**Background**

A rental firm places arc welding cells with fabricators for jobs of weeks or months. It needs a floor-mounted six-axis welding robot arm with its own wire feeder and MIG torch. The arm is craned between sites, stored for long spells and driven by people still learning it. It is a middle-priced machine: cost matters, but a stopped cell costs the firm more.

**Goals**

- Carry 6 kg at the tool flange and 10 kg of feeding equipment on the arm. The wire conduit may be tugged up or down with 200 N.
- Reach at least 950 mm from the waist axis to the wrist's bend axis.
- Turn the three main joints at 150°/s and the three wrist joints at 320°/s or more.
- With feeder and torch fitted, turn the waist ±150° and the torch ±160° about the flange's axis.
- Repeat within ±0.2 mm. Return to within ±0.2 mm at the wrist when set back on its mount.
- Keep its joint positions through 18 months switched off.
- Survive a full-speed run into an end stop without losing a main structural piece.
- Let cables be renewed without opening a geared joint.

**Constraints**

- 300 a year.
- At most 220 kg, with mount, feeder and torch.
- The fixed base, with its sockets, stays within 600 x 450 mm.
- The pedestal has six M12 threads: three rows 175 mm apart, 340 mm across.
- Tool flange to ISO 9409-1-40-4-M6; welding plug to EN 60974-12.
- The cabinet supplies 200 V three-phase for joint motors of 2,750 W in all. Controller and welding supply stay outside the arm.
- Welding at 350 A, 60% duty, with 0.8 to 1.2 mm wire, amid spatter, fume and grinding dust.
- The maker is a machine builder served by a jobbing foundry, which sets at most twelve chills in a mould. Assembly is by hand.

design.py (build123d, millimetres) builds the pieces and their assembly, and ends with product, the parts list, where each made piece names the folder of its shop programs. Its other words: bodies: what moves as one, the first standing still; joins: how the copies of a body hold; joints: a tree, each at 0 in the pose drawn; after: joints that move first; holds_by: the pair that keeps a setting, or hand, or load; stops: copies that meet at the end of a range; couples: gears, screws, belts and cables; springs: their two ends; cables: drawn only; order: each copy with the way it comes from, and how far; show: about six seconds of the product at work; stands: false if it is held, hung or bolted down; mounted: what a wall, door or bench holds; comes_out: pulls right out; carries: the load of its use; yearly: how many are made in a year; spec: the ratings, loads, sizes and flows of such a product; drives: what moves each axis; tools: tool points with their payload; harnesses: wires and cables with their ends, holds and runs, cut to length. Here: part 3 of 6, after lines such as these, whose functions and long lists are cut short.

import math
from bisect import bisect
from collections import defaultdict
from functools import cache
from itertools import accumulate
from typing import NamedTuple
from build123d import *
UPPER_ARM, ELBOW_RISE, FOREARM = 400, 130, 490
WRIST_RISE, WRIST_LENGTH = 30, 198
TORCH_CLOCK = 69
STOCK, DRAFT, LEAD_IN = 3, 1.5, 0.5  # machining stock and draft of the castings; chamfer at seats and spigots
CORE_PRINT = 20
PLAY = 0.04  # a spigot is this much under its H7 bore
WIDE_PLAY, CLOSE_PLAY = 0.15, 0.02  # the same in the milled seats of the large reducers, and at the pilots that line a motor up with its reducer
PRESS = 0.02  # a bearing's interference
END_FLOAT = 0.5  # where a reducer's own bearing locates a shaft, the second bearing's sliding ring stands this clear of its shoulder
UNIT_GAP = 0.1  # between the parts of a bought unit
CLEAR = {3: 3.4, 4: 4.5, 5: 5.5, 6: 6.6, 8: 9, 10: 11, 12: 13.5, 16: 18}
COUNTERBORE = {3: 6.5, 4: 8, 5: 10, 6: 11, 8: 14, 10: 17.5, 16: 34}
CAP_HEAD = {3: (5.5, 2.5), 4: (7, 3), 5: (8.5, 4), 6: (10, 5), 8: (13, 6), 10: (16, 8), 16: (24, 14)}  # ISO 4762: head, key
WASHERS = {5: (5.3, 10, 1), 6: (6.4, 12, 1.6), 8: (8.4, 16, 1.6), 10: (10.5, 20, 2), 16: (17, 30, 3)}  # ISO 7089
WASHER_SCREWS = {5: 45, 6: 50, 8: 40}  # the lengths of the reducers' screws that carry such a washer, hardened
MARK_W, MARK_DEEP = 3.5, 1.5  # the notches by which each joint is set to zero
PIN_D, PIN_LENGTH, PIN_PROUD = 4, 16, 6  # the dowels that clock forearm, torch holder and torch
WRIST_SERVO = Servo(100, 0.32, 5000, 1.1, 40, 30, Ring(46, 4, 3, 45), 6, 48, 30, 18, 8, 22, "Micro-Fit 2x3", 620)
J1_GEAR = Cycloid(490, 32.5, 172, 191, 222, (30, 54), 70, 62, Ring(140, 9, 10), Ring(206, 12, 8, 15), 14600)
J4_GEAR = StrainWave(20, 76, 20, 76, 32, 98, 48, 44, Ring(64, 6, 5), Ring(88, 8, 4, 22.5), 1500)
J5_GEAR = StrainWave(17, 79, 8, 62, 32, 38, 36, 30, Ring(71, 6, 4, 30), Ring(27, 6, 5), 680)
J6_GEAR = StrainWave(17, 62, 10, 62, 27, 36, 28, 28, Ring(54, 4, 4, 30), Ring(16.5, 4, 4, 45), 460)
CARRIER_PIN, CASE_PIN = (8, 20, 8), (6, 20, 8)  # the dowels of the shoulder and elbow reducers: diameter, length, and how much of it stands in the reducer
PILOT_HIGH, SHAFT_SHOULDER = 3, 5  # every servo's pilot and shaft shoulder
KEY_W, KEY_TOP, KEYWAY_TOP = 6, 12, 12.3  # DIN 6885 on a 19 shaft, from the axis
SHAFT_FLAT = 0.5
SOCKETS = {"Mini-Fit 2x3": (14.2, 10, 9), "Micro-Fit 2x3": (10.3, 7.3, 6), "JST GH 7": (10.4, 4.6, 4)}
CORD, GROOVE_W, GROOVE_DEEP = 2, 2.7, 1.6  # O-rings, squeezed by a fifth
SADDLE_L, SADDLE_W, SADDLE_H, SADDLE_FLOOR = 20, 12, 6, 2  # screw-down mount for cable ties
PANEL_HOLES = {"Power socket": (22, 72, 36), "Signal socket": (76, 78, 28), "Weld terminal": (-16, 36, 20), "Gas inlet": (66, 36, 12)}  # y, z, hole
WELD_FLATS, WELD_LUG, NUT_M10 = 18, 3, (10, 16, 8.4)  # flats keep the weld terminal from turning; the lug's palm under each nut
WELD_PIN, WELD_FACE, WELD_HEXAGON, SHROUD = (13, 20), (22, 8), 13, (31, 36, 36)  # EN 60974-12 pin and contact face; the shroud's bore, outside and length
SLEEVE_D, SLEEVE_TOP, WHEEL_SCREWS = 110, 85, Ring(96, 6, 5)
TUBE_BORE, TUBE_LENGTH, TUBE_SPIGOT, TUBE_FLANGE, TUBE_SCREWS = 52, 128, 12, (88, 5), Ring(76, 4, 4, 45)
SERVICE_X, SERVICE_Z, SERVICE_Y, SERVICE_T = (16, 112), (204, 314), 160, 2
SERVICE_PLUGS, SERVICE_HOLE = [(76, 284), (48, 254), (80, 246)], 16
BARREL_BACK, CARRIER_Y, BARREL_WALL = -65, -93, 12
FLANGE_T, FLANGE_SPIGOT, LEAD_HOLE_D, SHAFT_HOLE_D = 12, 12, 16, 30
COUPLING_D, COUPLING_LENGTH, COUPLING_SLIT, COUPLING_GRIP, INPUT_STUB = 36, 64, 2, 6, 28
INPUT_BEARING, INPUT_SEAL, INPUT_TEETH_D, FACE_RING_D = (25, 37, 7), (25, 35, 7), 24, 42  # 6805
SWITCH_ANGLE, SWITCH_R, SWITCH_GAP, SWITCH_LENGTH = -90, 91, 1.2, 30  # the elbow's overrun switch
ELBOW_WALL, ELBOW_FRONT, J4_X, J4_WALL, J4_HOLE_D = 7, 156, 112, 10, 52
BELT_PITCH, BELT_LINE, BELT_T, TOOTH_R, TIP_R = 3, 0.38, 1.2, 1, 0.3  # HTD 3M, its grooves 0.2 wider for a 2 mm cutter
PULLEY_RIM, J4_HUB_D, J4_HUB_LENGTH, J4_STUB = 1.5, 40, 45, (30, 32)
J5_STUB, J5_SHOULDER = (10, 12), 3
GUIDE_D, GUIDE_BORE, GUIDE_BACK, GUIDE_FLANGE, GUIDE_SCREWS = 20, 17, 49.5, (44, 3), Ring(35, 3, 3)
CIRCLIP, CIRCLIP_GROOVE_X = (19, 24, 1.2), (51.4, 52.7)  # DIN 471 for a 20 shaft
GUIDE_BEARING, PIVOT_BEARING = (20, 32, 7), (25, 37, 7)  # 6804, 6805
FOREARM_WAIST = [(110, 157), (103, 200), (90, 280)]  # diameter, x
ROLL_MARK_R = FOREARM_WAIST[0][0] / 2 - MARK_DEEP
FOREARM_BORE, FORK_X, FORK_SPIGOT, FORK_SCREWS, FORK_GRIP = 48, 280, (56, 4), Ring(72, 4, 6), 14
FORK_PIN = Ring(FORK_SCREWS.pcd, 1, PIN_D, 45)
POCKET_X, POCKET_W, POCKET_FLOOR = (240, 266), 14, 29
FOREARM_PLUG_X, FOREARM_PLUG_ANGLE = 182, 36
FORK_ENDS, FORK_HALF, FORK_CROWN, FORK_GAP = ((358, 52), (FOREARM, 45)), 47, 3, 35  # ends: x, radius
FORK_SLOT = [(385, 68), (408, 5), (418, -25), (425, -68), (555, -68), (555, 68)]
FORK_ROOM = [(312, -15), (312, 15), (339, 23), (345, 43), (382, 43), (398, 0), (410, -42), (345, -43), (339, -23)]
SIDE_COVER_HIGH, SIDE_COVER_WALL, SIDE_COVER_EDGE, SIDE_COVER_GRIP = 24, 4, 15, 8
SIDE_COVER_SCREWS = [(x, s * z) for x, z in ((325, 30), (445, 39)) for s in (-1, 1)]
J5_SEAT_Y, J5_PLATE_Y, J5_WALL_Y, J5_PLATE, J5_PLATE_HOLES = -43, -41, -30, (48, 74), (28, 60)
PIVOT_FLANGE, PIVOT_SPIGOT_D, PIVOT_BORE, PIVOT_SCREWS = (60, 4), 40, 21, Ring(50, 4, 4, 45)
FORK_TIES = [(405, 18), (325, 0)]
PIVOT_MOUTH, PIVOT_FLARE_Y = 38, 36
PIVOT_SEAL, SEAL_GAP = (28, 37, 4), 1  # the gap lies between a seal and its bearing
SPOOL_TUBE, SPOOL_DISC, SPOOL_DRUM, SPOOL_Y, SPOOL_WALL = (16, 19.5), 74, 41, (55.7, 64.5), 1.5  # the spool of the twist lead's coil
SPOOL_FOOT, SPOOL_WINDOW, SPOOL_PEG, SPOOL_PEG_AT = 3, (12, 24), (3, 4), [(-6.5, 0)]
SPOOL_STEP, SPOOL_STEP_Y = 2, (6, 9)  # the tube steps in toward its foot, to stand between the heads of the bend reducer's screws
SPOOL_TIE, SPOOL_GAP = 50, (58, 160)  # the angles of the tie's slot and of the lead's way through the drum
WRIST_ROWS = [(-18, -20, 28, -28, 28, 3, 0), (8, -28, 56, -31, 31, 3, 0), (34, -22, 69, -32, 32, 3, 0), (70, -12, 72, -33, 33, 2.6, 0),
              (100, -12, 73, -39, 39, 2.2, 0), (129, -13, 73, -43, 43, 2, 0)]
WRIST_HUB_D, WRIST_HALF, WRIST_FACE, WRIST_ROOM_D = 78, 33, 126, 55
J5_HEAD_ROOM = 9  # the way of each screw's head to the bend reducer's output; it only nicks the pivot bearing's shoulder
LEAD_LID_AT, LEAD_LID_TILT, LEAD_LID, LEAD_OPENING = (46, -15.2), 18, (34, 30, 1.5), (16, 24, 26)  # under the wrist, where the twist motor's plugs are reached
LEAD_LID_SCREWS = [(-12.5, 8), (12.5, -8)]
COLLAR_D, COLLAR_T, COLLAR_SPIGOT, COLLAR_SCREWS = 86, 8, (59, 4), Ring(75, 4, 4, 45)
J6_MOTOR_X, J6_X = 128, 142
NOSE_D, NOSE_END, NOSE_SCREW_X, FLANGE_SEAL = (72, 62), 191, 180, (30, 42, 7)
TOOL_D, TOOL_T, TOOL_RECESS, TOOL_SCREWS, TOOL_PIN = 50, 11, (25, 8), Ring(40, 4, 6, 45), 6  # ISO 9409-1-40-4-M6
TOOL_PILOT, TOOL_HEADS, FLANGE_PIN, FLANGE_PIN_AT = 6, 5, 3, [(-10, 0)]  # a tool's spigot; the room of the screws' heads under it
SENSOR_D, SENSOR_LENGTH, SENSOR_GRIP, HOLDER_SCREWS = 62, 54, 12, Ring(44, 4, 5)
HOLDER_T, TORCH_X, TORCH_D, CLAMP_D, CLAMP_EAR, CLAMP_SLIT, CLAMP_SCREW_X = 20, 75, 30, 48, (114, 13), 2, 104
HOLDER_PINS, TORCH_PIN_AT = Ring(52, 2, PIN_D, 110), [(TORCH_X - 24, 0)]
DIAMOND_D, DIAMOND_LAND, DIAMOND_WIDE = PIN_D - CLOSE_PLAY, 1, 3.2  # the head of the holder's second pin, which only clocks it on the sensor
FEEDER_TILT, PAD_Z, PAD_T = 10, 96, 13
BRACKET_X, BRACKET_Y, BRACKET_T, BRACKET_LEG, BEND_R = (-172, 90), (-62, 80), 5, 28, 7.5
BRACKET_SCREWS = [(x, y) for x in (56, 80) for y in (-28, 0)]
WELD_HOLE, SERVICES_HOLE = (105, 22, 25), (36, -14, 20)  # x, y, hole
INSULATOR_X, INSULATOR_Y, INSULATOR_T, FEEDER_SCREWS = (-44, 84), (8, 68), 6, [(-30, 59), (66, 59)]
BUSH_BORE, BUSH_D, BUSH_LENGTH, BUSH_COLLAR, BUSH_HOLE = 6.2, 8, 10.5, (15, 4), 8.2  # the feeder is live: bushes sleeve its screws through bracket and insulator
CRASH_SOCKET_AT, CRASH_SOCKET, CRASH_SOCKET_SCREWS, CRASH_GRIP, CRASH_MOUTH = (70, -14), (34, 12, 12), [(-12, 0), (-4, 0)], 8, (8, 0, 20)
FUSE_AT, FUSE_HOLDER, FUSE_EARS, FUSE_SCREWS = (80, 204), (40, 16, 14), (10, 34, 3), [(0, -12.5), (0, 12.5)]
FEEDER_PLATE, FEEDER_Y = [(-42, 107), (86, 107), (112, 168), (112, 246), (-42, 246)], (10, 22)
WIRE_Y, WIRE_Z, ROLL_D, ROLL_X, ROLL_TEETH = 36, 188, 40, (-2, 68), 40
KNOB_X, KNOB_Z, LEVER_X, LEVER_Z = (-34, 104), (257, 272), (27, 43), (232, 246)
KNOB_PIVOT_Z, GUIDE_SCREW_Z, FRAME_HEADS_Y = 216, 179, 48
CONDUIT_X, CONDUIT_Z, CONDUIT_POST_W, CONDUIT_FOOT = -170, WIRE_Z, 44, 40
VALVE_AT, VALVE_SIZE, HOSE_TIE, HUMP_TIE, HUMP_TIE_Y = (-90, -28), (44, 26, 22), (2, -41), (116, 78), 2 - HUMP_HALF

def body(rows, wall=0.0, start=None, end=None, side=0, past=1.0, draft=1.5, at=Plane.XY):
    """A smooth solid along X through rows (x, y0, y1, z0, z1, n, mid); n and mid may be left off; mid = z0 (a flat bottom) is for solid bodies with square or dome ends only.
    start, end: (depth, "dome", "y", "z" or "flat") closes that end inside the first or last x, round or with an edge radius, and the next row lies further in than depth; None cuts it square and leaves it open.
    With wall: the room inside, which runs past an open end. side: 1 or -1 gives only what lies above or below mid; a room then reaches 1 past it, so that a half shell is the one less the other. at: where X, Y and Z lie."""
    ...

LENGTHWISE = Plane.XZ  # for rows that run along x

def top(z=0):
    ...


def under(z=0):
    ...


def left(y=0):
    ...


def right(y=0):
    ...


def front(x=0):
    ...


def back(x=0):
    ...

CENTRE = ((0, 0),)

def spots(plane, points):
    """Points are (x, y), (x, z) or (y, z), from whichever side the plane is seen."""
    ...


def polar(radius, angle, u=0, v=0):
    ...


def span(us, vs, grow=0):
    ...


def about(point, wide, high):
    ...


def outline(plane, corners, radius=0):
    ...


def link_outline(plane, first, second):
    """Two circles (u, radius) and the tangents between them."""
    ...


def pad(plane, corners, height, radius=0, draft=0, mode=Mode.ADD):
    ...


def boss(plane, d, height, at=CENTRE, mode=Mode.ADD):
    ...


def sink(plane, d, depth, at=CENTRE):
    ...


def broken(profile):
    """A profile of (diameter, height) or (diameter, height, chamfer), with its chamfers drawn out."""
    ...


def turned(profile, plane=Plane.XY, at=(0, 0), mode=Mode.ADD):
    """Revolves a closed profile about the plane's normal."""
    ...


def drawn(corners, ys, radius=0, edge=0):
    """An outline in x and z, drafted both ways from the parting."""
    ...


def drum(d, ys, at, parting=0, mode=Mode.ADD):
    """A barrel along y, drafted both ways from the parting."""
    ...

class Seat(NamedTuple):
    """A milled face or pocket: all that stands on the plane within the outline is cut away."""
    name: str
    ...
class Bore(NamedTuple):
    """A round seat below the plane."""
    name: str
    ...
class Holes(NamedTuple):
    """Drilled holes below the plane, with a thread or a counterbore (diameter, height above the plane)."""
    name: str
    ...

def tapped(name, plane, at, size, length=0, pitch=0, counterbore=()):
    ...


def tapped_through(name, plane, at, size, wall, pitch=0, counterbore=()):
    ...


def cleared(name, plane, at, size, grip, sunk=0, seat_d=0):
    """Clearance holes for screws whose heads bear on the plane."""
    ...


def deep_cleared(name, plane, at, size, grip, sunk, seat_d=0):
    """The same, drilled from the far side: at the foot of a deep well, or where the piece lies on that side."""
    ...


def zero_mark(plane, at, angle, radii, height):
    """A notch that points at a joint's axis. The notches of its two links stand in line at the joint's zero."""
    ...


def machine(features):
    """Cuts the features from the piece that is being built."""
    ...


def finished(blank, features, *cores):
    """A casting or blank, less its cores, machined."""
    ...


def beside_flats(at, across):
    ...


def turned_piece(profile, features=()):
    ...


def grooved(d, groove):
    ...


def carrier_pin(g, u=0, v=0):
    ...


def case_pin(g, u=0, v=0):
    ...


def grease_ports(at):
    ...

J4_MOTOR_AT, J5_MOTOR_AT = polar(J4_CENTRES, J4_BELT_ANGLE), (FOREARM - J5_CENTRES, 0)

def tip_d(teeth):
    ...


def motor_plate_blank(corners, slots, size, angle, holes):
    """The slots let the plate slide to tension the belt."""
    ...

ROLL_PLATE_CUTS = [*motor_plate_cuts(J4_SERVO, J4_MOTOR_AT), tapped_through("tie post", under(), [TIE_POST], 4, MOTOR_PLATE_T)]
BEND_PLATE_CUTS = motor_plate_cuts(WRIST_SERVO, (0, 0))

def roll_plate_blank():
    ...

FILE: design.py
def bend_plate_blank():
    return motor_plate_blank(about((0, 0), *J5_PLATE), about((0, 0), *J5_PLATE_HOLES), 4, 0, [((0, 0), WRIST_SERVO.pilot - 1)])


def make_roll_motor_plate():
    return finished(roll_plate_blank(), ROLL_PLATE_CUTS)


def make_bend_motor_plate():
    return finished(bend_plate_blank(), BEND_PLATE_CUTS)


J4_FACE = J4_X + J4_GEAR.length
GUIDE_GROOVE = (CIRCLIP[0], *(x - J4_FACE for x in CIRCLIP_GROOVE_X))
GUIDE_TUBE = [(GUIDE_BORE, GUIDE_BACK - J4_FACE, LEAD_IN), (GUIDE_D, GUIDE_BACK - J4_FACE, LEAD_IN), *grooved(GUIDE_D, GUIDE_GROOVE),
              (GUIDE_D, 0), (GUIDE_FLANGE[0], 0), (*GUIDE_FLANGE, LEAD_IN), (GUIDE_BORE, GUIDE_FLANGE[1], 1.5)]
GUIDE_TUBE_CUTS = [cleared("flange screws", top(GUIDE_FLANGE[1]), GUIDE_SCREWS.at(), 3, GUIDE_FLANGE[1])]


def make_guide_tube():
    return turned_piece(GUIDE_TUBE, GUIDE_TUBE_CUTS)


# ================================================================ forearm
def radial(angle, radius):
    """A plane that faces outward from the z axis; its second coordinate is z."""
    return Plane((*polar(radius, angle), 0), (*polar(1, angle + 90), 0), (*polar(1, angle), 0))


FOREARM_ENDS = [FOREARM_WAIST[-1], (FORK_SPIGOT[0] - PLAY, FORK_X), (FORK_SPIGOT[0] - PLAY, FORK_X + FORK_SPIGOT[1], LEAD_IN), (FOREARM_BORE, FORK_X + FORK_SPIGOT[1], 1),
                (FOREARM_BORE, J4_FACE), (J4_GEAR.output_d, J4_FACE), (J4_GEAR.output_d, FOREARM_WAIST[0][1], LEAD_IN), FOREARM_WAIST[0]]
FOREARM_PORTS = [radial(s * FOREARM_PLUG_ANGLE, 49) for s in (-1, 1)]
FOREARM_TUBE_CUTS = [
    tapped("reducer screws", under(J4_FACE), J4_GEAR.output_screws.at(), 4, 11),
    Holes("driver holes", under(J4_FACE), FORK_SCREWS.at(), COUNTERBORE[6], POCKET_X[0] - J4_FACE + 2),
    Holes("fork screws", top(FORK_X), FORK_SCREWS.at(), CLEAR[6], FORK_GRIP + 2),
    Holes("dowel hole", top(FORK_X), FORK_PIN.at(), PIN_D, PIN_PROUD + 3, reamed=True),
    zero_mark(under(FOREARM_WAIST[0][1] + 6), (0, 0), 90, (ROLL_MARK_R, ROLL_MARK_R + 6), 6),
    *[Seat("screw pocket", radial(angle, POCKET_FLOOR), span((-POCKET_W / 2 - 1.5, POCKET_W / 2 + 1.5), POCKET_X), 18, 3.2) for angle in range(0, 360, 90)],
]
FOREARM_PORT_CUTS = [tapped("accessory thread", plane, [(0, FOREARM_PLUG_X)], 5, 10, counterbore=(11, 6)) for plane in FOREARM_PORTS]


def forearm_waist():
    shoulder, middle, neck = [(d / 2, x) for d, x in FOREARM_WAIST]
    with BuildLine(mode=Mode.PRIVATE) as waist:
        TangentArc(shoulder, middle, tangent=(0, 1))
        TangentArc(neck, middle, tangent=(0, -1))
    return waist.edges().sort_by(Axis.Y)


def forearm_blank():
    with BuildPart() as tube:
        with BuildSketch(Plane.XZ):
            with BuildLine():
                add(forearm_waist())
                Polyline(*[(d / 2, x) for d, x in broken(FOREARM_ENDS)])
            make_face()
        revolve(axis=Axis.Z)
    return tube.part


def make_forearm_tube():
    return finished(forearm_blank(), FOREARM_TUBE_CUTS + FOREARM_PORT_CUTS)


def fork_outline(plane, grow=0):
    return link_outline(plane, *[(x, r + grow) for x, r in FORK_ENDS])


@cache
def fork_skin():
    half, neck = FORK_HALF + 2, FOREARM_WAIST[-1][0]
    with BuildPart() as skin:
        loft([fork_outline(right(y), FORK_CROWN * (1 - (y / FORK_HALF) ** 2)) for y in (-half, 0, half)])
        turned([(0, FORK_X - STOCK - 4), (neck, FORK_X - 2), (neck + 1, FORK_X + 20), (neck + 5, FORK_ENDS[0][0] - 12), (0, FORK_ENDS[0][0] - 12)], front())
    return skin.part


BEND_AXIS = (FOREARM, 0)


@cache
def fork_core():
    """The motor room and the way through the neck."""
    with BuildPart() as core:
        pad(left(J5_WALL_Y), FORK_ROOM, 100, 5, 1)
        boss(left(J5_WALL_Y), 22, 20, FORK_TIES[1:], Mode.SUBTRACT)
        pad(left(J5_WALL_Y), about((FORK_TIES[1][0] - 10, 0), 20, 22), 20, mode=Mode.SUBTRACT)
        pad(right(J5_WALL_Y + 1), about(J5_MOTOR_AT, 48, 46), 40, 4, DRAFT)
        turned([(0, FORK_X - 40), (FOREARM_BORE, FORK_X - 34), (FOREARM_BORE, FORK_X + 10), (22, FORK_X + 28), (22, FORK_X + 34), (0, FORK_X + 34)], front())
    return core.part


@cache
def slot_core():
    return drawn(FORK_SLOT, (-FORK_GAP, FORK_GAP), 8)


J5_PLATE_SCREWS = about(J5_MOTOR_AT, *J5_PLATE_HOLES)
FORK_TIE_Y = -12
FORK_CUTS = [
    *[Seat("cover face", plane, span((FORK_X - 10, FOREARM + 55), (-60, 60))) for plane in (left(FORK_HALF), right(-FORK_HALF))],
    tapped("cover screws", left(FORK_HALF), SIDE_COVER_SCREWS, 4, 14),
    tapped_through("pivot screws", left(FORK_HALF), PIVOT_SCREWS.at(FOREARM) + FORK_TIES[:1], 4, FORK_HALF - FORK_GAP),
    tapped("tie mount", left(FORK_TIE_Y), FORK_TIES[1:], 4, counterbore=(31, 62)),
    tapped("cover screws", right(-FORK_HALF), SIDE_COVER_SCREWS, 4, 14),
    Bore("reducer flange", right(-FORK_HALF), J5_GEAR.flange_d + 1, FORK_HALF + J5_SEAT_Y, BEND_AXIS),
    Bore("reducer seat", right(J5_SEAT_Y), J5_GEAR.body_d, 1 - FORK_GAP - J5_SEAT_Y, BEND_AXIS, fit=True),
    Bore("pivot seat", right(FORK_GAP), PIVOT_SPIGOT_D, FORK_HALF - FORK_GAP + 1, BEND_AXIS, fit=True),
    tapped_through("reducer screws", right(J5_SEAT_Y), J5_GEAR.case_screws.at(FOREARM), 4, -FORK_GAP - J5_SEAT_Y),
    Seat("motor plate seat", right(J5_PLATE_Y), about(J5_MOTOR_AT, J5_PLATE[0] + 5, J5_PLATE[1] + 2), 7, 6.5),
    tapped_through("motor plate screws", right(J5_PLATE_Y), J5_PLATE_SCREWS, 4, J5_WALL_Y - J5_PLATE_Y),
    Bore("neck face", back(FORK_X - 7), 100, 7),
    Bore("tube seat", back(FORK_X), FORK_SPIGOT[0], FORK_SPIGOT[1] + 1, fit=True),
    tapped("tube screws", back(FORK_X), FORK_SCREWS.at(), 6),
    Holes("dowel hole", back(FORK_X), FORK_PIN.at(), PIN_D, PIN_LENGTH - PIN_PROUD + 2, reamed=True),
    zero_mark(right(1 - FORK_GAP), BEND_AXIS, 0, (FORK_ENDS[1][1] - 0.5, FORK_ENDS[1][1] + 5), FORK_HALF - FORK_GAP + 1),
]


def make_wrist_fork():
    return finished(fork_skin(), FORK_CUTS, fork_core(), slot_core())


@cache
def side_cover_form(wall=0):
    """The cover's outside, or its core."""
    with BuildPart() as form:
        extrude(fork_outline(top(-2), -wall), SIDE_COVER_HIGH + 2 - wall, taper=2)
        fillet(form.edges().group_by(Axis.Z)[-1], SIDE_COVER_EDGE - wall)
        if wall:
            for x, z in SIDE_COVER_SCREWS:
                turned([(0, -3), (16, -3), (18, SIDE_COVER_HIGH), (0, SIDE_COVER_HIGH)], top(), (x, z + math.copysign(2, z)), Mode.SUBTRACT)
            extrude(fork_outline(under(-2), -wall), CORE_PRINT, dir=(0, 0, -1), taper=2 * DRAFT)
    return form.part


SIDE_COVER_CUTS = [Seat("rim", under(), span((300, FOREARM + 50), (-56, 56)), 3), cleared("screws", top(SIDE_COVER_GRIP), SIDE_COVER_SCREWS, 4, SIDE_COVER_GRIP, SIDE_COVER_HIGH - SIDE_COVER_GRIP)]


def make_side_cover():
    return finished(side_cover_form(), SIDE_COVER_CUTS, side_cover_form(SIDE_COVER_WALL))


PIVOT_SEAT = PIVOT_SEAL[2] + SEAL_GAP + PIVOT_BEARING[2]
PIVOT_END = WRIST_HALF - PIVOT_SEAT - FORK_HALF
PIVOT_SHOULDER = PIVOT_END + PIVOT_BEARING[2] + END_FLOAT
BEND_PIVOT = [(PIVOT_BORE, PIVOT_END, 1), (PIVOT_BEARING[0], PIVOT_END, LEAD_IN), (PIVOT_BEARING[0], PIVOT_SHOULDER), (PIVOT_SEAL[0], PIVOT_SHOULDER, LEAD_IN),
              (PIVOT_SEAL[0], FORK_GAP - FORK_HALF), (PIVOT_SPIGOT_D - PLAY, FORK_GAP - FORK_HALF, LEAD_IN), (PIVOT_SPIGOT_D - PLAY, 0), (PIVOT_FLANGE[0], 0),
              (*PIVOT_FLANGE, LEAD_IN), (PIVOT_MOUTH, PIVOT_FLANGE[1]), (PIVOT_BORE, PIVOT_FLARE_Y - FORK_HALF)]
BEND_PIVOT_CUTS = [cleared("flange screws", top(PIVOT_FLANGE[1]), PIVOT_SCREWS.at(), 4, PIVOT_FLANGE[1])]


def make_bend_pivot():
    return turned_piece(BEND_PIVOT, BEND_PIVOT_CUTS)


# ================================================================ wrist
TWIST_AXIS = (0, WRIST_RISE)
J5_Y = J5_SEAT_Y - J5_GEAR.flange
J5_FACE, J5_GRIP = J5_Y + J5_GEAR.length, 7
SCREW_ROOM_DEEP = WRIST_HALF - PIVOT_SEAT - J5_FACE - J5_GRIP


@cache
def wrist_skin():
    with BuildPart() as skin:
        add(body(WRIST_ROWS, at=LENGTHWISE))
        drum(WRIST_HUB_D, (-WRIST_HALF - 2, WRIST_HALF + 2), (0, 0))
        turned([(0, WRIST_FACE + 0.5), (COLLAR_D - 4, WRIST_FACE + 0.5), (COLLAR_D + 5, WRIST_FACE + STOCK), (0, WRIST_FACE + STOCK + 4)], front(), TWIST_AXIS)
    return skin.part


@cache
def wrist_core():
    """The motor's room and the way of its leads to the pivot."""
    with BuildPart() as core:
        turned([(0, 30), (WRIST_ROOM_D, 30, 3), (WRIST_ROOM_D, WRIST_FACE + 35), (0, WRIST_FACE + 42)], front(), TWIST_AXIS)
        pad(left(J5_FACE + J5_GRIP + 2), [(-5, -10), (-5, 12), (34, 25), (66, 10), (62, -4), (30, -10)], 20, 3)
        turned([(0, J5_FACE + J5_GRIP + 2), (31, J5_FACE + J5_GRIP + 2), (28, WRIST_HALF + 25), (0, WRIST_HALF + 25)], left())
    return core.part


LEAD_SEAT = Plane(Pos(LEAD_LID_AT[0], 0, LEAD_LID_AT[1]) * Rot(0, -LEAD_LID_TILT, 0) * Rot(180, 0, 0))
WRIST_CUTS = [
    Seat("lid seat", LEAD_SEAT, about((0, 0), LEAD_LID[0] + 2, LEAD_LID[1] + 10), 8, 5),
    Seat("lead opening", LEAD_SEAT.offset(-LEAD_OPENING[2]), about((0, 0), *LEAD_OPENING[:2]), LEAD_OPENING[2] + 1, 5),
    tapped("lid screws", LEAD_SEAT, LEAD_LID_SCREWS, 3, 5),
    Bore("hub face", left(WRIST_HALF + 2), WRIST_HUB_D + 2, 2),
    Bore("bearing seat", left(WRIST_HALF), PIVOT_BEARING[1] - PRESS, PIVOT_SEAT, fit=True),
    Bore("screw room", left(WRIST_HALF - PIVOT_SEAT), PIVOT_BEARING[1] - 2, SCREW_ROOM_DEEP),
    Bore("hub face", right(-WRIST_HALF - 2), WRIST_HUB_D + 2, 2),
    Bore("reducer room", right(-WRIST_HALF), J5_GEAR.body_d + 2, WRIST_HALF + J5_FACE - PILOT_HIGH),
    Bore("reducer seat", right(J5_FACE - PILOT_HIGH), J5_GEAR.output_d, PILOT_HIGH, fit=True),
    *deep_cleared("reducer screws", left(J5_FACE + J5_GRIP), J5_GEAR.output_screws.at(), J5_GEAR.output_screws.size, J5_GRIP, SCREW_ROOM_DEEP, J5_HEAD_ROOM),
    tapped_through("spool screw", right(J5_FACE), CENTRE, 4, J5_GRIP),
    Holes("spool peg", right(J5_FACE), SPOOL_PEG_AT, SPOOL_PEG[0] + 0.3, J5_GRIP + 1),
    zero_mark(right(-26), (0, 0), 0, (FORK_ENDS[1][1], FORK_ENDS[1][1] + 10), 5),
    Bore("collar face", front(WRIST_FACE + 6), COLLAR_D + 8, 6, TWIST_AXIS),
    Bore("collar seat", front(WRIST_FACE), COLLAR_SPIGOT[0], COLLAR_SPIGOT[1] + 1, TWIST_AXIS, fit=True),
    tapped("collar screws", front(WRIST_FACE), COLLAR_SCREWS.at(*TWIST_AXIS), 4),
]


def make_wrist_body():
    return finished(wrist_skin(), WRIST_CUTS, wrist_core())


def make_wrist_lid():
    """Behind it lie the twist motor's plugs, so that the lead is renewed with the drive in place."""
    with BuildPart() as lid:
        pad(top(), about((0, 0), *LEAD_LID[:2]), LEAD_LID[2], 4)
        sink(top(LEAD_LID[2]), CLEAR[3], LEAD_LID[2], spots(LEAD_SEAT, LEAD_LID_SCREWS))
    return lid.part


def make_lead_spool():
    """Turns with the wrist. It brings the twist lead out through the pivot untwisted, to a drum round which the lead lies like a clock's spring."""
    (bore, d), (disc_y, end), wall, floor = SPOOL_TUBE, SPOOL_Y, SPOOL_WALL, J5_FACE + J5_GRIP
    flare, deck, (low, high) = PIVOT_FLARE_Y + 0.5, disc_y + wall, (floor + y for y in SPOOL_STEP_Y)
    with BuildPart() as spool:
        turned([(0, floor), (d - SPOOL_STEP, floor, LEAD_IN), (d - SPOOL_STEP, low), (d, high),
                (d, flare), (SPOOL_DRUM, disc_y), (SPOOL_DISC, disc_y), (SPOOL_DISC, deck), (SPOOL_DRUM, deck), (SPOOL_DRUM, end),
                (SPOOL_DRUM - 4, end), (SPOOL_DRUM - 4, disc_y), (bore, flare + 0.5),
                (bore, high), (bore - SPOOL_STEP, low), (bore - SPOOL_STEP, floor + SPOOL_FOOT), (0, floor + SPOOL_FOOT)])
        boss(under(floor), *SPOOL_PEG, SPOOL_PEG_AT)
        sink(under(floor), CLEAR[4], SPOOL_FOOT)
        pad(front(), span((-SPOOL_WINDOW[0] / 2, SPOOL_WINDOW[0] / 2), (floor + SPOOL_FOOT + 1, floor + SPOOL_WINDOW[1])), d, 3, mode=Mode.SUBTRACT)
        pad(top(deck), [(0, 0), *(polar(SPOOL_DRUM, angle) for angle in SPOOL_GAP)], end - deck, mode=Mode.SUBTRACT)
        pad(radial(SPOOL_TIE, SPOOL_DRUM / 2 - 5), span((-3, 3), (disc_y - 3, deck + 2)), 14, mode=Mode.SUBTRACT)
    return spool.part


COLLAR_FRONT, COLLAR_BACK, COLLAR_GRIP = WRIST_FACE + COLLAR_T, WRIST_FACE - COLLAR_SPIGOT[1], 3.8
WRIST_COLLAR = [(WRIST_SERVO.pilot, J6_MOTOR_X, LEAD_IN), (WRIST_ROOM_D, J6_MOTOR_X), (WRIST_ROOM_D, COLLAR_BACK), (COLLAR_SPIGOT[0] - PLAY, COLLAR_BACK, LEAD_IN),
                (COLLAR_SPIGOT[0] - PLAY, WRIST_FACE), (COLLAR_D, WRIST_FACE, LEAD_IN), (COLLAR_D, COLLAR_FRONT, LEAD_IN), (J6_GEAR.body_d - PLAY, COLLAR_FRONT),
                (J6_GEAR.body_d - PLAY, J6_X, LEAD_IN), (WRIST_SERVO.pilot, J6_X, LEAD_IN)]
WRIST_COLLAR_CUTS = [tapped("motor screws", under(J6_MOTOR_X), WRIST_SERVO.screws.at(), 3), tapped("reducer screws", top(J6_X), J6_GEAR.case_screws.at(), 4, 9),
                     cleared("body screws", top(WRIST_FACE + COLLAR_GRIP), COLLAR_SCREWS.at(), 4, COLLAR_GRIP, COLLAR_T - COLLAR_GRIP)]


def make_wrist_collar():
    return turned_piece(WRIST_COLLAR, WRIST_COLLAR_CUTS)


J6_CASE_END, J6_FACE, SEAL_FRONT = J6_X + J6_GEAR.body, J6_X + J6_GEAR.length, WRIST_LENGTH - TOOL_T - 1
WRIST_NOSE = [(J6_GEAR.output_d + 2, J6_CASE_END), (J6_GEAR.body_d, J6_CASE_END), (J6_GEAR.body_d, COLLAR_FRONT + 0.3, LEAD_IN), (NOSE_D[0], COLLAR_FRONT + 0.3, LEAD_IN),
              (NOSE_D[0], COLLAR_FRONT + 10), (NOSE_D[1], NOSE_END, 1), (TOOL_D + 2, NOSE_END, LEAD_IN), (TOOL_D + 2, SEAL_FRONT), (FLANGE_SEAL[1], SEAL_FRONT, LEAD_IN),
              (FLANGE_SEAL[1], SEAL_FRONT - FLANGE_SEAL[2]), (J6_GEAR.output_d + 2, SEAL_FRONT - FLANGE_SEAL[2])]
WRIST_NOSE_CUTS = [*[Seat("screw notch", Plane((0, 0, NOSE_SCREW_X), (u, v, 0), (0, 0, 1)), span((J6_GEAR.case_screws.pcd / 2 - 4.2, 42), (-4.5, 4.5)), NOSE_END - NOSE_SCREW_X, 4)
                     for u, v in J6_GEAR.case_screws.at()],
                   cleared("reducer screws", top(NOSE_SCREW_X), J6_GEAR.case_screws.at(), 4, NOSE_SCREW_X - J6_CASE_END),
                   zero_mark(top(NOSE_END - MARK_DEEP), (0, 0), 90, (TOOL_D / 2 - 2, NOSE_D[1] / 2 + 3), MARK_DEEP)]


def make_wrist_nose():
    return turned_piece(WRIST_NOSE, WRIST_NOSE_CUTS)


TOOL_FLOOR, TOOL_SPIGOT = WRIST_LENGTH - TOOL_RECESS[1], 8
TOOL_FLANGE = [(0, J6_FACE - PILOT_HIGH), (TOOL_SPIGOT - PLAY, J6_FACE - PILOT_HIGH, LEAD_IN), (TOOL_SPIGOT - PLAY, J6_FACE), (FLANGE_SEAL[0], J6_FACE, 1), (FLANGE_SEAL[0], WRIST_LENGTH - TOOL_T),
               (TOOL_D, WRIST_LENGTH - TOOL_T, LEAD_IN), (TOOL_D, WRIST_LENGTH, LEAD_IN), (TOOL_RECESS[0], WRIST_LENGTH, LEAD_IN), (TOOL_RECESS[0], TOOL_FLOOR), (0, TOOL_FLOOR)]
TOOL_PIN_AT = [(TOOL_SCREWS.pcd / 2, 0)]
TOOL_FLANGE_CUTS = [cleared("reducer screws", top(TOOL_FLOOR - TOOL_HEADS), J6_GEAR.output_screws.at(), 4, TOOL_FLOOR - TOOL_HEADS - J6_FACE, TOOL_HEADS),
                    Holes("dowel hole", top(TOOL_FLOOR), FLANGE_PIN_AT, FLANGE_PIN, TOOL_FLOOR - J6_FACE + 2, reamed=True),
                    zero_mark(top(WRIST_LENGTH - TOOL_T - 0.5), (0, 0), TORCH_CLOCK, (TOOL_D / 2 - MARK_DEEP, TOOL_D / 2 + 4), TOOL_T + 0.5),
                    tapped_through("tool screws", top(WRIST_LENGTH), TOOL_SCREWS.at(), 6, TOOL_T), Holes("pin hole", top(WRIST_LENGTH), TOOL_PIN_AT, TOOL_PIN, TOOL_T + 2, reamed=True)]


def make_tool_flange():
    return turned_piece(TOOL_FLANGE, TOOL_FLANGE_CUTS)


# ================================================================ torch holder and feeder mounts
HOLDER_GRIP = HOLDER_T - 6
HOLDER_CUTS = [Bore("torch bore", top(HOLDER_T), TORCH_D, HOLDER_T + 1, (TORCH_X, 0), fit=True), cleared("sensor screws", top(HOLDER_GRIP), HOLDER_SCREWS.at(), 5, HOLDER_GRIP, 6),
               Holes("dowel holes", top(HOLDER_T), HOLDER_PINS.at() + TORCH_PIN_AT, PIN_D, HOLDER_T + 2, reamed=True),
               tapped_through("clamp thread", left(CLAMP_EAR[1]), [(CLAMP_SCREW_X, HOLDER_T / 2)], 6, 2 * CLAMP_EAR[1]),
               Holes("clamp screw", left(CLAMP_EAR[1]), [(CLAMP_SCREW_X, HOLDER_T / 2)], CLEAR[6], CLAMP_EAR[1])]


def holder_outline():
    with BuildSketch() as sketch:
        add(link_outline(top(), (0, SENSOR_D / 2), (TORCH_X, CLAMP_D / 2)))
        add(outline(top(), span((TORCH_X, CLAMP_EAR[0]), (-CLAMP_EAR[1], CLAMP_EAR[1])), 3))
        fillet(sketch.vertices().filter_by(lambda v: TORCH_X + 15 < v.X < TORCH_X + CLAMP_D / 2), 6.5)
    return sketch.sketch


def make_torch_holder():
    with BuildPart() as holder:
        extrude(holder_outline(), HOLDER_T)
        machine(HOLDER_CUTS)
        pad(top(), span((TORCH_X, CLAMP_EAR[0]), (-CLAMP_SLIT / 2, CLAMP_SLIT / 2)), HOLDER_T, mode=Mode.SUBTRACT)
    return holder.part


CONDUIT_SCREWS = [(CONDUIT_X + 28, WIRE_Y + s * 11) for s in (-1, 1)]
VALVE_SCREWS = [(VALVE_AT[0] + s * 15, VALVE_AT[1]) for s in (-1, 1)]


def make_feeder_bracket():
    """A channel, open downward; z = 0 lies on the housing's pad."""
    (y0, y1), t, low = BRACKET_Y, BRACKET_T, BRACKET_T - BRACKET_LEG
    with BuildPart() as bracket:
        with BuildSketch(front(BRACKET_X[0])) as section_:
            Polygon((y0, low), (y0 + t, low), (y0 + t, 0), (y1 - t, 0), (y1 - t, low), (y1, low), (y1, t), (y0, t), align=None)
            fillet(section_.vertices().group_by(Axis.Y)[1], BEND_R)
            fillet(section_.vertices().group_by(Axis.Y)[-1], BEND_R + t)
        extrude(amount=BRACKET_X[1] - BRACKET_X[0])
        for d, at in BRACKET_HOLES:
            sink(top(t), d, t, at)
        machine(BRACKET_CUTS)
    return bracket.part


BRACKET_HOLES = [(CLEAR[6], BRACKET_SCREWS + CONDUIT_SCREWS), (CLEAR[4], VALVE_SCREWS), (SERVICES_HOLE[2], [SERVICES_HOLE[:2]])]
BRACKET_CUTS = [tapped_through("tie mount", top(BRACKET_T), [HOSE_TIE], 4, BRACKET_T), Holes("bushes", top(BRACKET_T), FEEDER_SCREWS, BUSH_HOLE, BRACKET_T + 1),
                tapped_through("sensor socket", top(BRACKET_T), [(CRASH_SOCKET_AT[0] + x, CRASH_SOCKET_AT[1]) for x, _ in CRASH_SOCKET_SCREWS], 3, BRACKET_T)]
POST_HIGH, POST_HOLE = CONDUIT_Z - PAD_Z - BRACKET_T, 16
POST_TOP = POST_HIGH + 20


def make_conduit_post():
    t, high = BRACKET_T, POST_TOP
    with BuildPart() as post:
        with BuildSketch(right(CONDUIT_POST_W / 2)) as section_:
            Polygon((0, 0), (CONDUIT_FOOT, 0), (CONDUIT_FOOT, t), (t, t), (t, high), (0, high), align=None)
            fillet(section_.vertices().sort_by_distance((t, t, 0))[0], BEND_R)
            fillet(section_.vertices().sort_by_distance((0, 0, 0))[0], BEND_R + t)
        extrude(amount=CONDUIT_POST_W)
        sink(top(t), CLEAR[6], t, [(x - CONDUIT_X, y - WIRE_Y) for x, y in CONDUIT_SCREWS])
        sink(front(t), POST_HOLE + 0.4, t, [(0, POST_HIGH)])
    return post.part


INSULATOR_CUTS = [Holes("bushes", top(INSULATOR_T), FEEDER_SCREWS, BUSH_HOLE, INSULATOR_T + 0.5)]


def make_feeder_insulator():
    with BuildPart() as plate:
        pad(top(), span(INSULATOR_X, INSULATOR_Y), INSULATOR_T)
        machine(INSULATOR_CUTS)
    return plate.part


# ================================================================ bought: fasteners, bearings, seals
def hexagon(plane, across, height, mode=Mode.ADD):
    with BuildSketch(plane) as sketch:
        RegularPolygon(across / 2, 6, major_radius=False)
    extrude(sketch.sketch, height, dir=plane.z_dir, mode=mode)


def hoop(bore, d, z0, z1):
    return [(bore, z0), (d, z0), (d, z1), (bore, z1)]


def make_cap_screw(size, length):
    head, key = CAP_HEAD[size]
    with BuildPart() as screw:
        turned([(0, -length), (size, -length, 0.12 * size), (size, 0), (head, 0), (head, size, 0.1 * size), (0, size)])
        hexagon(top(size), key, -0.55 * size, Mode.SUBTRACT)
    return screw.part


def make_washer_screw(size):
    (head, key), (_, d, t) = CAP_HEAD[size], WASHERS[size]
    end = t - WASHER_SCREWS[size]
    with BuildPart() as screw:
        turned([(0, end), (size, end, 0.12 * size), (size, 0), (d, 0), (d, t), (head, t), (head, t + size, 0.1 * size), (0, t + size)])
        hexagon(top(t + size), key, -0.55 * size, Mode.SUBTRACT)
    return screw.part


def make_button_screw(size, length):
    with BuildPart() as screw:
        turned([(0, -length), (size, -length, 0.12 * size), (size, 0), (1.9 * size, 0), (1.9 * size, 0.55 * size), (0, 0.55 * size)])
        fillet(screw.edges().sort_by(Axis.Z)[-1], 0.47 * size)
        hexagon(top(0.55 * size), 0.62 * size, -0.35 * size, Mode.SUBTRACT)
    return screw.part


def make_sunk_screw(size, length):
    with BuildPart() as screw:
        turned([(0, -length), (size, -length, 0.12 * size), (size, -0.62 * size), (2.24 * size, 0), (0, 0)])
        hexagon(top(), 0.62 * size, -0.45 * size, Mode.SUBTRACT)
    return screw.part


def make_lid_screw():
    return turned_piece([(0, -9.5), (0.6, -9.5), (2.9, -7.2), (2.9, 0), (5.5, 0), (5.5, 2.4, 1), (0, 2.4)])  # ISO 7049 ST2.9


def make_set_screw(size, length):
    with BuildPart() as screw:
        turned([(0, -length), (size, -length, 0.12 * size), (size, 0), (0, 0)])
        hexagon(top(), size / 2, -0.4 * size, Mode.SUBTRACT)
    return screw.part


def make_nut(size, across, high):
    with BuildPart() as nut:
        hexagon(top(), across, high)
        sink(top(high), size, high)
    return nut.part


def make_ring(bore, d, wide):
    return turned_piece(hoop(bore, d, 0, wide))


def make_dowel(d, length):
    return turned_piece([(0, 0), (d, 0, d / 10), (d, length, d / 10), (0, length)])


def make_diamond_pin():
    """The head touches its hole with two lands on the y axis, and has room along x, which points at the round dowel. The shank is a true press fit, so that it can't turn."""
    land = (DIAMOND_LAND / 2, math.sqrt(DIAMOND_D ** 2 - DIAMOND_LAND ** 2) / 2)
    relief = [(PIN_D, PIN_D), (land[0], PIN_D), land, (DIAMOND_WIDE / 2, 0), (land[0], -land[1]), (land[0], -PIN_D), (PIN_D, -PIN_D)]
    with BuildPart() as pin:
        turned([(0, 0), (DIAMOND_D, 0, LEAD_IN), (DIAMOND_D, PIN_PROUD), (PIN_D + PRESS, PIN_PROUD), (PIN_D + PRESS, PIN_LENGTH, LEAD_IN), (0, PIN_LENGTH)])
        for side in (-1, 1):
            pad(top(), [(side * x, y) for x, y in relief], PIN_PROUD, mode=Mode.SUBTRACT)
    return pin.part


def make_bearing_ring(sizes, outer):
    bore, d, wide = sizes
    land = bore + (d - bore) * 0.32 + 0.08 * outer
    race = [(land, wide), (land, 0.75 * wide), (land + wide / 2, wide / 2), (land, 0.25 * wide), (land, 0)]
    return turned_piece([(d, 0, 0.3), (d, wide, 0.3), *race] if outer else [(bore, 0), (bore, wide), *race])


def make_lip_seal(shaft, d, wide):
    return turned_piece([(shaft + 2, 0), (d, 0, 0.4), (d, wide, 0.4), (d - 3, wide), (d - 3, 2), (shaft + 5, 2), (shaft + 4, wide - 1), (shaft, wide - 1), (shaft, wide - 2.5)])


def make_o_ring(bore, cord=CORD):
    with BuildPart() as ring:
        Torus((bore + cord) / 2, cord / 2)
    return ring.part


def make_circlip():
    bore, d, thick = CIRCLIP
    eyes = [polar(d / 2, side * 16) for side in (-1, 1)]
    with BuildPart() as clip:
        turned(hoop(bore, d, 0, thick))
        boss(top(), 4, thick, eyes)
        pad(top(), span((0, d), (-1, 1)), thick, mode=Mode.SUBTRACT)
        sink(top(thick), 2, thick, eyes)
    return clip.part


def make_insulating_bush():
    return turned_piece([(BUSH_BORE, -BUSH_LENGTH), (BUSH_D, -BUSH_LENGTH, 0.3), (BUSH_D, 0), (BUSH_COLLAR[0], 0), BUSH_COLLAR, (BUSH_BORE, BUSH_COLLAR[1])])


def make_grease_plug():
    with BuildPart() as plug:
        turned([(0, -8), (10, -8, 0.6), (10, 0), (14, 0), (14, 3, 0.4), (0, 3)])
        hexagon(top(3), 5, -4, Mode.SUBTRACT)
    return plug.part


def make_lifting_eye():
    with BuildPart() as eye:  # DIN 580 M12
        turned([(0, -20.5), (12, -20.5, 1), (12, 0), (30, 0), (30, 4), (18, 9), (0, 9)])
        with Locations(right().shift_origin((0, 0, 27.5))):
            Torus(21, 6)
    return eye.part


def make_buffer(b):
    return turned_piece([(0, -b.stud_length), (b.stud, -b.stud_length, b.stud / 10), (b.stud, 0), (b.d, 0), (b.d, b.high, 1), (0, b.high)])

def make_overrun_switch():
    return turned_piece([(0, -SWITCH_LENGTH), (8, -SWITCH_LENGTH, LEAD_IN), (8, 0, LEAD_IN), (0, 0)])


def make_tie_mount():
    with BuildPart() as mount:
        pad(top(), about((0, 0), SADDLE_L, SADDLE_W), SADDLE_H, 2)
        sink(top(SADDLE_H), CLEAR[4], SADDLE_H)
        sink(top(SADDLE_H), 8, SADDLE_H - SADDLE_FLOOR)
        for x in (-6.5, 6.5):
            pad(left(-SADDLE_W), about((x, 3), 4, 1.6), 2 * SADDLE_W, mode=Mode.SUBTRACT)
    return mount.part


def make_tie_post(size, across, length):
    with BuildPart() as post:
        hexagon(top(), across, length)
        boss(under(), size, 5)
    return post.part


def make_blanking_plug():
    return turned_piece([(0, -6), (SERVICE_HOLE - 1, -6), (SERVICE_HOLE + 1.4, -SERVICE_T), (SERVICE_HOLE + 0.2, -SERVICE_T), (SERVICE_HOLE + 0.2, 0), (22, 0), (22, 4, 1.5), (0, 4)])


def make_grommet(hole, length):
    return turned_piece([(hole - 3, -length), (hole + 0.2, -length, LEAD_IN), (hole + 0.2, 0), (hole + 4, 0), (hole + 4, 2, 1), (hole - 3, 2, 1)])


PANEL_BACK, PANEL_NUT, WELD_STUD_LENGTH = 14, 5, 16


def make_panel_part(name, front_length, bore, through=False):
    """A socket or fitting with a threaded shank; its collar bears on z = 0."""
    thread = PANEL_HOLES[name][2]
    inside = [(bore, front_length), (bore, -PANEL_BACK)] if through else [(bore, front_length), (bore, 6), (0, 6), (0, -PANEL_BACK)]
    return turned_piece([(thread, -PANEL_BACK, LEAD_IN), (thread, 0), (thread + 8, 0), (thread + 8, 4, LEAD_IN), (thread + 1, 4), (thread + 1, front_length, LEAD_IN), *inside])


SHROUD_FLOOR, WELD_SEAT, WELD_NECK = 4, 4, 4


def make_weld_terminal():
    """The brass of a bayonet panel plug: outside, the pin with its locking nib; inside, the stud for the harness's lug."""
    (pin, length), (face_d, face), stud, end = WELD_PIN, WELD_FACE, NUT_M10[0], PANEL_BACK + WELD_STUD_LENGTH
    with BuildPart() as terminal:
        turned([(0, -end), (stud, -end, 1), (stud, SHROUD_FLOOR), (face_d, SHROUD_FLOOR), (face_d, face), (pin, face), (pin, face + length, 1), (0, face + length)])
        boss(top(-PANEL_BACK), NUT_M10[1], WELD_SEAT)
        hexagon(top(WELD_SEAT + WELD_NECK - PANEL_BACK), WELD_HEXAGON, PANEL_BACK + SHROUD_FLOOR - WELD_SEAT - WELD_NECK)
        pad(front(), about((0, face + length - 5), 4.5, 5), pin / 2 + 2, 1)
    return terminal.part


def make_terminal_shroud():
    """The plug's insulating body, moulded round the neck of the brass. The rubber socket of the supply cable goes into its shroud, so that no live metal is left bare."""
    (bore, d, length), thread, brass = SHROUD, PANEL_HOLES["Weld terminal"][2], make_weld_terminal()
    with BuildPart() as shroud:
        turned([(0, -PANEL_BACK), (thread, -PANEL_BACK, LEAD_IN), (thread, 0), (d, 0), (d, length, LEAD_IN), (bore, length, 1), (bore, SHROUD_FLOOR), (0, SHROUD_FLOOR)])
        add(brass, mode=Mode.SUBTRACT)
        for corners in beside_flats((0, 0), WELD_FLATS):
            pad(under(), corners, PANEL_BACK, mode=Mode.SUBTRACT)
    return shroud.part


def make_sensor_socket():
    """Takes the plug of the collision sensor's cores; M8 to IEC 61076-2-104."""
    long, wide, high = CRASH_SOCKET
    with BuildPart() as socket:
        pad(top(), about((0, 0), long, wide), high, 2)
        boss(top(), 11, CRASH_MOUTH[2], [CRASH_MOUTH[:2]])
        sink(top(CRASH_MOUTH[2]), 8, 7, [CRASH_MOUTH[:2]])
        machine([cleared("screws", top(CRASH_GRIP), CRASH_SOCKET_SCREWS, 3, CRASH_GRIP, high - CRASH_GRIP)])
    return socket.part


def make_fuse_holder():
    """Guards the arc voltage's thin lead where it leaves the welding circuit."""
    with BuildPart() as holder:
        for long, wide, high in (FUSE_HOLDER, FUSE_EARS):
            pad(top(), about((0, 0), long, wide), high, 2)
        sink(top(FUSE_EARS[2]), CLEAR[3], FUSE_EARS[2], FUSE_SCREWS)
    return holder.part


def make_belt(pulleys, centres, wide):
    large, small = (tip_d(teeth) / 2 for teeth in pulleys)
    with BuildPart() as belt:
        extrude(link_outline(top(LEAD_IN), (0, large + BELT_T), (centres, small + BELT_T)), wide)
        extrude(link_outline(top(LEAD_IN), (0, large), (centres, small)), wide, mode=Mode.SUBTRACT)
    return belt.part


# ================================================================ bought: servos; flange on z = 0, shaft down, sockets toward +x
def servo_block(s, z0, z1):
    notch = s.screws.at()[0][0] - CAP_HEAD[s.screws.size][0] / 2 - 1
    pad(top(z0), about((0, 0), s.square, s.square), z1 - z0, s.square / 8)
    for u, v in about((0, 0), 2 * notch + 30, 2 * notch + 30):
        pad(top(max(z0, s.flange)), about((u, v), 30, 30), z1, 3, mode=Mode.SUBTRACT)


def make_servo_stator(s):
    with BuildPart() as stator:
        servo_block(s, 0, s.stator)
        turned([(0, -PILOT_HIGH), (s.pilot - CLOSE_PLAY, -PILOT_HIGH, LEAD_IN), (s.pilot - CLOSE_PLAY, 0), (0, 0)])
        sink(top(s.stator), s.shaft_d + 4 + UNIT_GAP, s.stator + PILOT_HIGH)
        sink(top(s.stator - 4), s.square / 2 + 1, s.stator - 14)
        sink(top(s.flange), CLEAR[s.screws.size], s.flange, s.screws.at())
    return stator.part


def end_thread(s):
    return 6 if s.shaft_d > 12 else 3


def make_servo_rotor(s):
    journal, lining = s.shaft_d + 4, s.stator + 4
    with BuildPart() as rotor:
        turned([(0, -s.shaft), (s.shaft_d - 0.01, -s.shaft, LEAD_IN), (s.shaft_d - 0.01, -SHAFT_SHOULDER), (journal, -SHAFT_SHOULDER), (journal, 10.1), (s.square / 2, 10.1),
                (s.square / 2, s.stator - 4.1), (journal, s.stator - 4.1), (journal, lining), (s.square * 0.65, lining), (s.square * 0.65, lining + 4), (journal, lining + 4),
                (journal, s.stator + s.brake + 4), (0, s.stator + s.brake + 4)])
        if s.shaft_d > 12:
            pad(front(), span((-KEY_W / 2 + 0.01, KEY_W / 2 - 0.01), (3 - s.shaft, -9)), KEY_TOP, 2.9)
        else:
            pad(front(s.shaft_d / 2 - SHAFT_FLAT), span((-5, 5), (-s.shaft, -SHAFT_SHOULDER)), 1, mode=Mode.SUBTRACT)
        sink(under(-s.shaft), end_thread(s), 16)
    return rotor.part


def make_servo_brake(s):
    with BuildPart() as brake:
        servo_block(s, s.stator, s.stator + s.brake)
        sink(under(s.stator), s.shaft_d + 5, s.brake)
        sink(under(s.stator), s.square * 0.65 + 2, 8.3)
    return brake.part


def servo_sockets(s):
    """Kind and mouth of the power socket and of the encoder socket."""
    z = s.stator + s.brake + s.encoder / 2 + 2
    return [(kind, (s.square * 0.3, side * (SOCKETS[kind][0] / 2 + 1), z)) for kind, side in ((s.plug, -1), ("JST GH 7", 1))]


def make_servo_encoder(s):
    z = s.stator + s.brake
    with BuildPart() as encoder:
        turned([(0, z), (s.square * 0.58, z), (s.square * 0.58, z + s.encoder, 1), (0, z + s.encoder)])
        pad(top(z), span((0, s.square * 0.3), (-SOCKETS[s.plug][0] - 2.5, 13)), s.encoder, 1)
        sink(under(z), s.shaft_d + 5, 4.5)
        for kind, (x, y, high) in servo_sockets(s):
            pad(front(x), about((y, high), *SOCKETS[kind][:2]), -SOCKETS[kind][2], mode=Mode.SUBTRACT)
    return encoder.part


# ================================================================ bought: reducers
THREAD_DEEP = 2.7  # times the screw's size, in the reducers
SPUR_STAGE = 7  # the room of the planet wheels at a cycloidal reducer's far end


def o_ring_z(g):
    return g.flange[1] + 8


def tie_hole(j):
    return polar(j.loop_r - 1, 90 - j.moving_tie)


def make_cycloid_case(g, j=None):
    bore, middle, groove, z = g.carrier_d + UNIT_GAP, g.length / 2, g.body_d - 2 * GROOVE_DEEP, o_ring_z(g)
    with BuildPart() as case:
        turned([(bore, 5), (g.body_d - WIDE_PLAY, 5), (g.body_d - WIDE_PLAY, g.length, 1), (bore, g.length), (bore, middle + 10), (bore - 12, middle + 10), (bore - 12, middle - 2), (bore, middle - 2)])
        turned(hoop(g.body_d - 2, g.flange_d, *g.flange))
        turned(hoop(groove, g.body_d, z - GROOVE_W / 2, z + GROOVE_W / 2), mode=Mode.SUBTRACT)
        if j:
            turned(hoop(g.bore, bore + 2, g.length - SPUR_STAGE, g.length))
            sink(top(g.length), 20, SPUR_STAGE, grease_ports((0, 0)))
            sink(top(g.flange[1]), g.case_screws.size, 3 * g.case_screws.size, g.case_screws.at())
            sink(under(g.flange[0]), 4, 8, [tie_hole(j)])
            sink(top(g.flange[1]), CASE_PIN[0] + 0.02, CASE_PIN[2] + 1, case_pin(g))
        else:
            sink(top(g.flange[1]), CLEAR[g.case_screws.size], g.flange[1], g.case_screws.at())
    return case.part


def make_cycloid_carrier(g):
    d, end = (g.carrier_d - WIDE_PLAY, g.length - 1) if g is J1_GEAR else (g.carrier_d - CLOSE_PLAY, g.length - SPUR_STAGE - UNIT_GAP)
    middle = g.length / 2
    with BuildPart() as carrier:
        turned([(g.bore, 0), (d, 0, LEAD_IN), (d, middle - 2.05), (d - 12, middle - 2.05), (d - 12, middle + 10.05), (d, middle + 10.05), (d, end), (g.bore, end)])
        sink(under(), g.carrier_screws.size, THREAD_DEEP * g.carrier_screws.size, g.carrier_screws.at())
        if g is J1_GEAR:
            sink(top(g.length), g.bore + 16 + UNIT_GAP, 36)
            sink(under(), 4, THREAD_DEEP * 4, TUBE_SCREWS.at())
        else:
            sink(under(), g.bore + 7, 1)
            sink(under(), CARRIER_PIN[0] + 0.02, CARRIER_PIN[2] + 1, carrier_pin(g))
    return carrier.part


def make_input_sleeve():
    g = J1_GEAR
    with BuildPart() as sleeve:
        turned([(g.bore, g.length - 35.9), (g.bore + 16, g.length - 35.9), (g.bore + 16, g.length + 2), (SLEEVE_D - PLAY, g.length + 2), (SLEEVE_D - PLAY, SLEEVE_TOP, 1), (g.bore, SLEEVE_TOP)])
        sink(top(SLEEVE_TOP), 5, SLEEVE_TOP - g.length - 2, WHEEL_SCREWS.at())
    return sleeve.part


def make_input_gear(j):
    g, end = j.gear, CARRIER_Y - (j.face + FLANGE_T - j.servo.shaft - 1)
    with BuildPart() as gear:
        turned([(0, end), (j.servo.shaft_d - 0.01, end, 1), (j.servo.shaft_d - 0.01, end + INPUT_STUB), (INPUT_BEARING[0], end + INPUT_STUB), (INPUT_BEARING[0], 0),
                (INPUT_TEETH_D, 2), (INPUT_TEETH_D, g.length - 1, 1.5), (0, g.length - 1)])
        pad(front(), span((-KEY_W / 2 + 0.01, KEY_W / 2 - 0.01), (end + 2, end + INPUT_STUB - 2)), KEY_TOP, 2.9)
    return gear.part


def make_wave_case(g):
    with BuildPart() as case:
        if g is J4_GEAR:
            turned([(g.wave_d + UNIT_GAP, 0), (g.body_d - PLAY, 0, LEAD_IN), (g.body_d - PLAY, g.body), (g.wave_d + UNIT_GAP, g.body)])
            sink(under(), 5, THREAD_DEEP * 5, g.case_screws.at())
        else:
            turned([(g.wave_d + UNIT_GAP, 0), (g.body_d - PLAY, 0), (g.body_d - PLAY, g.body, 1), (g.output_d + UNIT_GAP, g.body), (g.output_d + UNIT_GAP, 3), (g.wave_d + UNIT_GAP, 3)])
            if g.flange_d > g.body_d:
                turned(hoop(g.body_d - 2, g.flange_d, 0, g.flange))
                sink(under(), 7.4, 4, g.case_screws.at())
            sink(under(), CLEAR[4], g.body, g.case_screws.at())
    return case.part


def make_wave_output(g):
    d = g.output_d - PLAY
    with BuildPart() as output:
        if g is J4_GEAR:
            turned([(GUIDE_D + PLAY, g.body + UNIT_GAP), (g.body_d + UNIT_GAP, g.body + UNIT_GAP), (g.body_d + UNIT_GAP, g.length - 22), (d, g.length - 22), (d, g.length, 1), (GUIDE_D + PLAY, g.length, LEAD_IN)])
            sink(top(g.length), CLEAR[4], 22, g.output_screws.at())
            sink(top(g.length), 3, THREAD_DEEP * 3, GUIDE_SCREWS.at())
        else:
            turned([(TOOL_SPIGOT, 16), (g.wave_d + UNIT_GAP, 16), (g.wave_d + UNIT_GAP, 3 + UNIT_GAP), (d, 3 + UNIT_GAP), (d, g.length, LEAD_IN), (TOOL_SPIGOT, g.length, LEAD_IN)])
            sink(top(g.length), g.output_screws.size, THREAD_DEEP * g.output_screws.size, g.output_screws.at())
        if g is J6_GEAR:
            sink(top(g.length), FLANGE_PIN + 0.02, 5, FLANGE_PIN_AT)
    return output.part


J6_HUB_END = J6_MOTOR_X + WRIST_SERVO.shaft - J6_X


def make_wave_generator(g):
    with BuildPart() as wave:
        if g is J4_GEAR:
            turned([(GUIDE_D + 2, -J4_STUB[1]), (J4_STUB[0] - 0.01, -J4_STUB[1], LEAD_IN), (J4_STUB[0] - 0.01, -14), (J4_STUB[0] + 4, -14), (J4_STUB[0] + 4, 1), (g.wave_d, 1), (g.wave_d, g.body), (GUIDE_D + 2, g.body)])
            pad(front(J4_STUB[0] / 2 - SHAFT_FLAT), span((-9, 9), (-J4_STUB[1], -14)), 1, mode=Mode.SUBTRACT)
        elif g is J5_GEAR:
            turned([(0, -J5_STUB[1]), (J5_STUB[0] - 0.01, -J5_STUB[1], LEAD_IN), (J5_STUB[0] - 0.01, -J5_SHOULDER), (14, -J5_SHOULDER), (14, 0.5), (g.wave_d, 0.5), (g.wave_d, 15), (0, 15)])
            pad(front(J5_STUB[0] / 2 - SHAFT_FLAT), span((-5, 5), (-J5_STUB[1], -J5_SHOULDER)), 1, mode=Mode.SUBTRACT)
        else:
            turned([(WRIST_SERVO.shaft_d, -8), (16, -8), (16, 0.5), (g.wave_d, 0.5), (g.wave_d, J6_HUB_END + 3), (CLEAR[3], J6_HUB_END + 3), (CLEAR[3], J6_HUB_END), (WRIST_SERVO.shaft_d, J6_HUB_END)])
            pad(front(WRIST_SERVO.shaft_d / 2 - SHAFT_FLAT + 0.01), span((-3, 3), (-8, J6_HUB_END)), 1)
    return wave.part


# ================================================================ bought: wire feeder, in the feeder's frame
ROLL_Z = WIRE_Z - ROLL_D / 2
PINION_AT = (sum(ROLL_X) / 2, ROLL_Z - math.sqrt(ROLL_TEETH ** 2 - ((ROLL_X[1] - ROLL_X[0]) / 2) ** 2))
FEEDER_FOOT, AXLE_D, ROLL_Y = FEEDER_PLATE[0][1], 10, (FEEDER_Y[1] + UNIT_GAP, WIRE_Y + 7)
SOCKET_END, FEED_MOTOR_END, FEED_MOTOR_AT, WELD_STUD = 160, -92, (-22, 178), (128, WIRE_Y - 12, WIRE_Z - 30)
FEED_MOTOR_SCREWS, METER_Y, STUD = [(-18, 141), (5, 138), (33, 202)], FEEDER_Y[1] - 2, 8
FRAME_SCREWS = [(x, z) for x in KNOB_X for z in (KNOB_PIVOT_Z, GUIDE_SCREW_Z)]  # they lock the knobs' studs and the wire guides
FUSE_HOLES = [(FUSE_AT[0], FUSE_AT[1] + z) for _, z in FUSE_SCREWS]
FOOT_HIGH, LEVER_W, LEVER_PIN, LEVER_CHEEK, KNOB_STUD, SPRING_Z = 15, 24, 6, 7, 6, sum(LEVER_Z) / 2


def roll_axles(y, at):
    boss(left(y), AXLE_D - UNIT_GAP, ROLL_Y[1] - y + 1, at)
    boss(left(ROLL_Y[1] + UNIT_GAP), 16, 4, at)
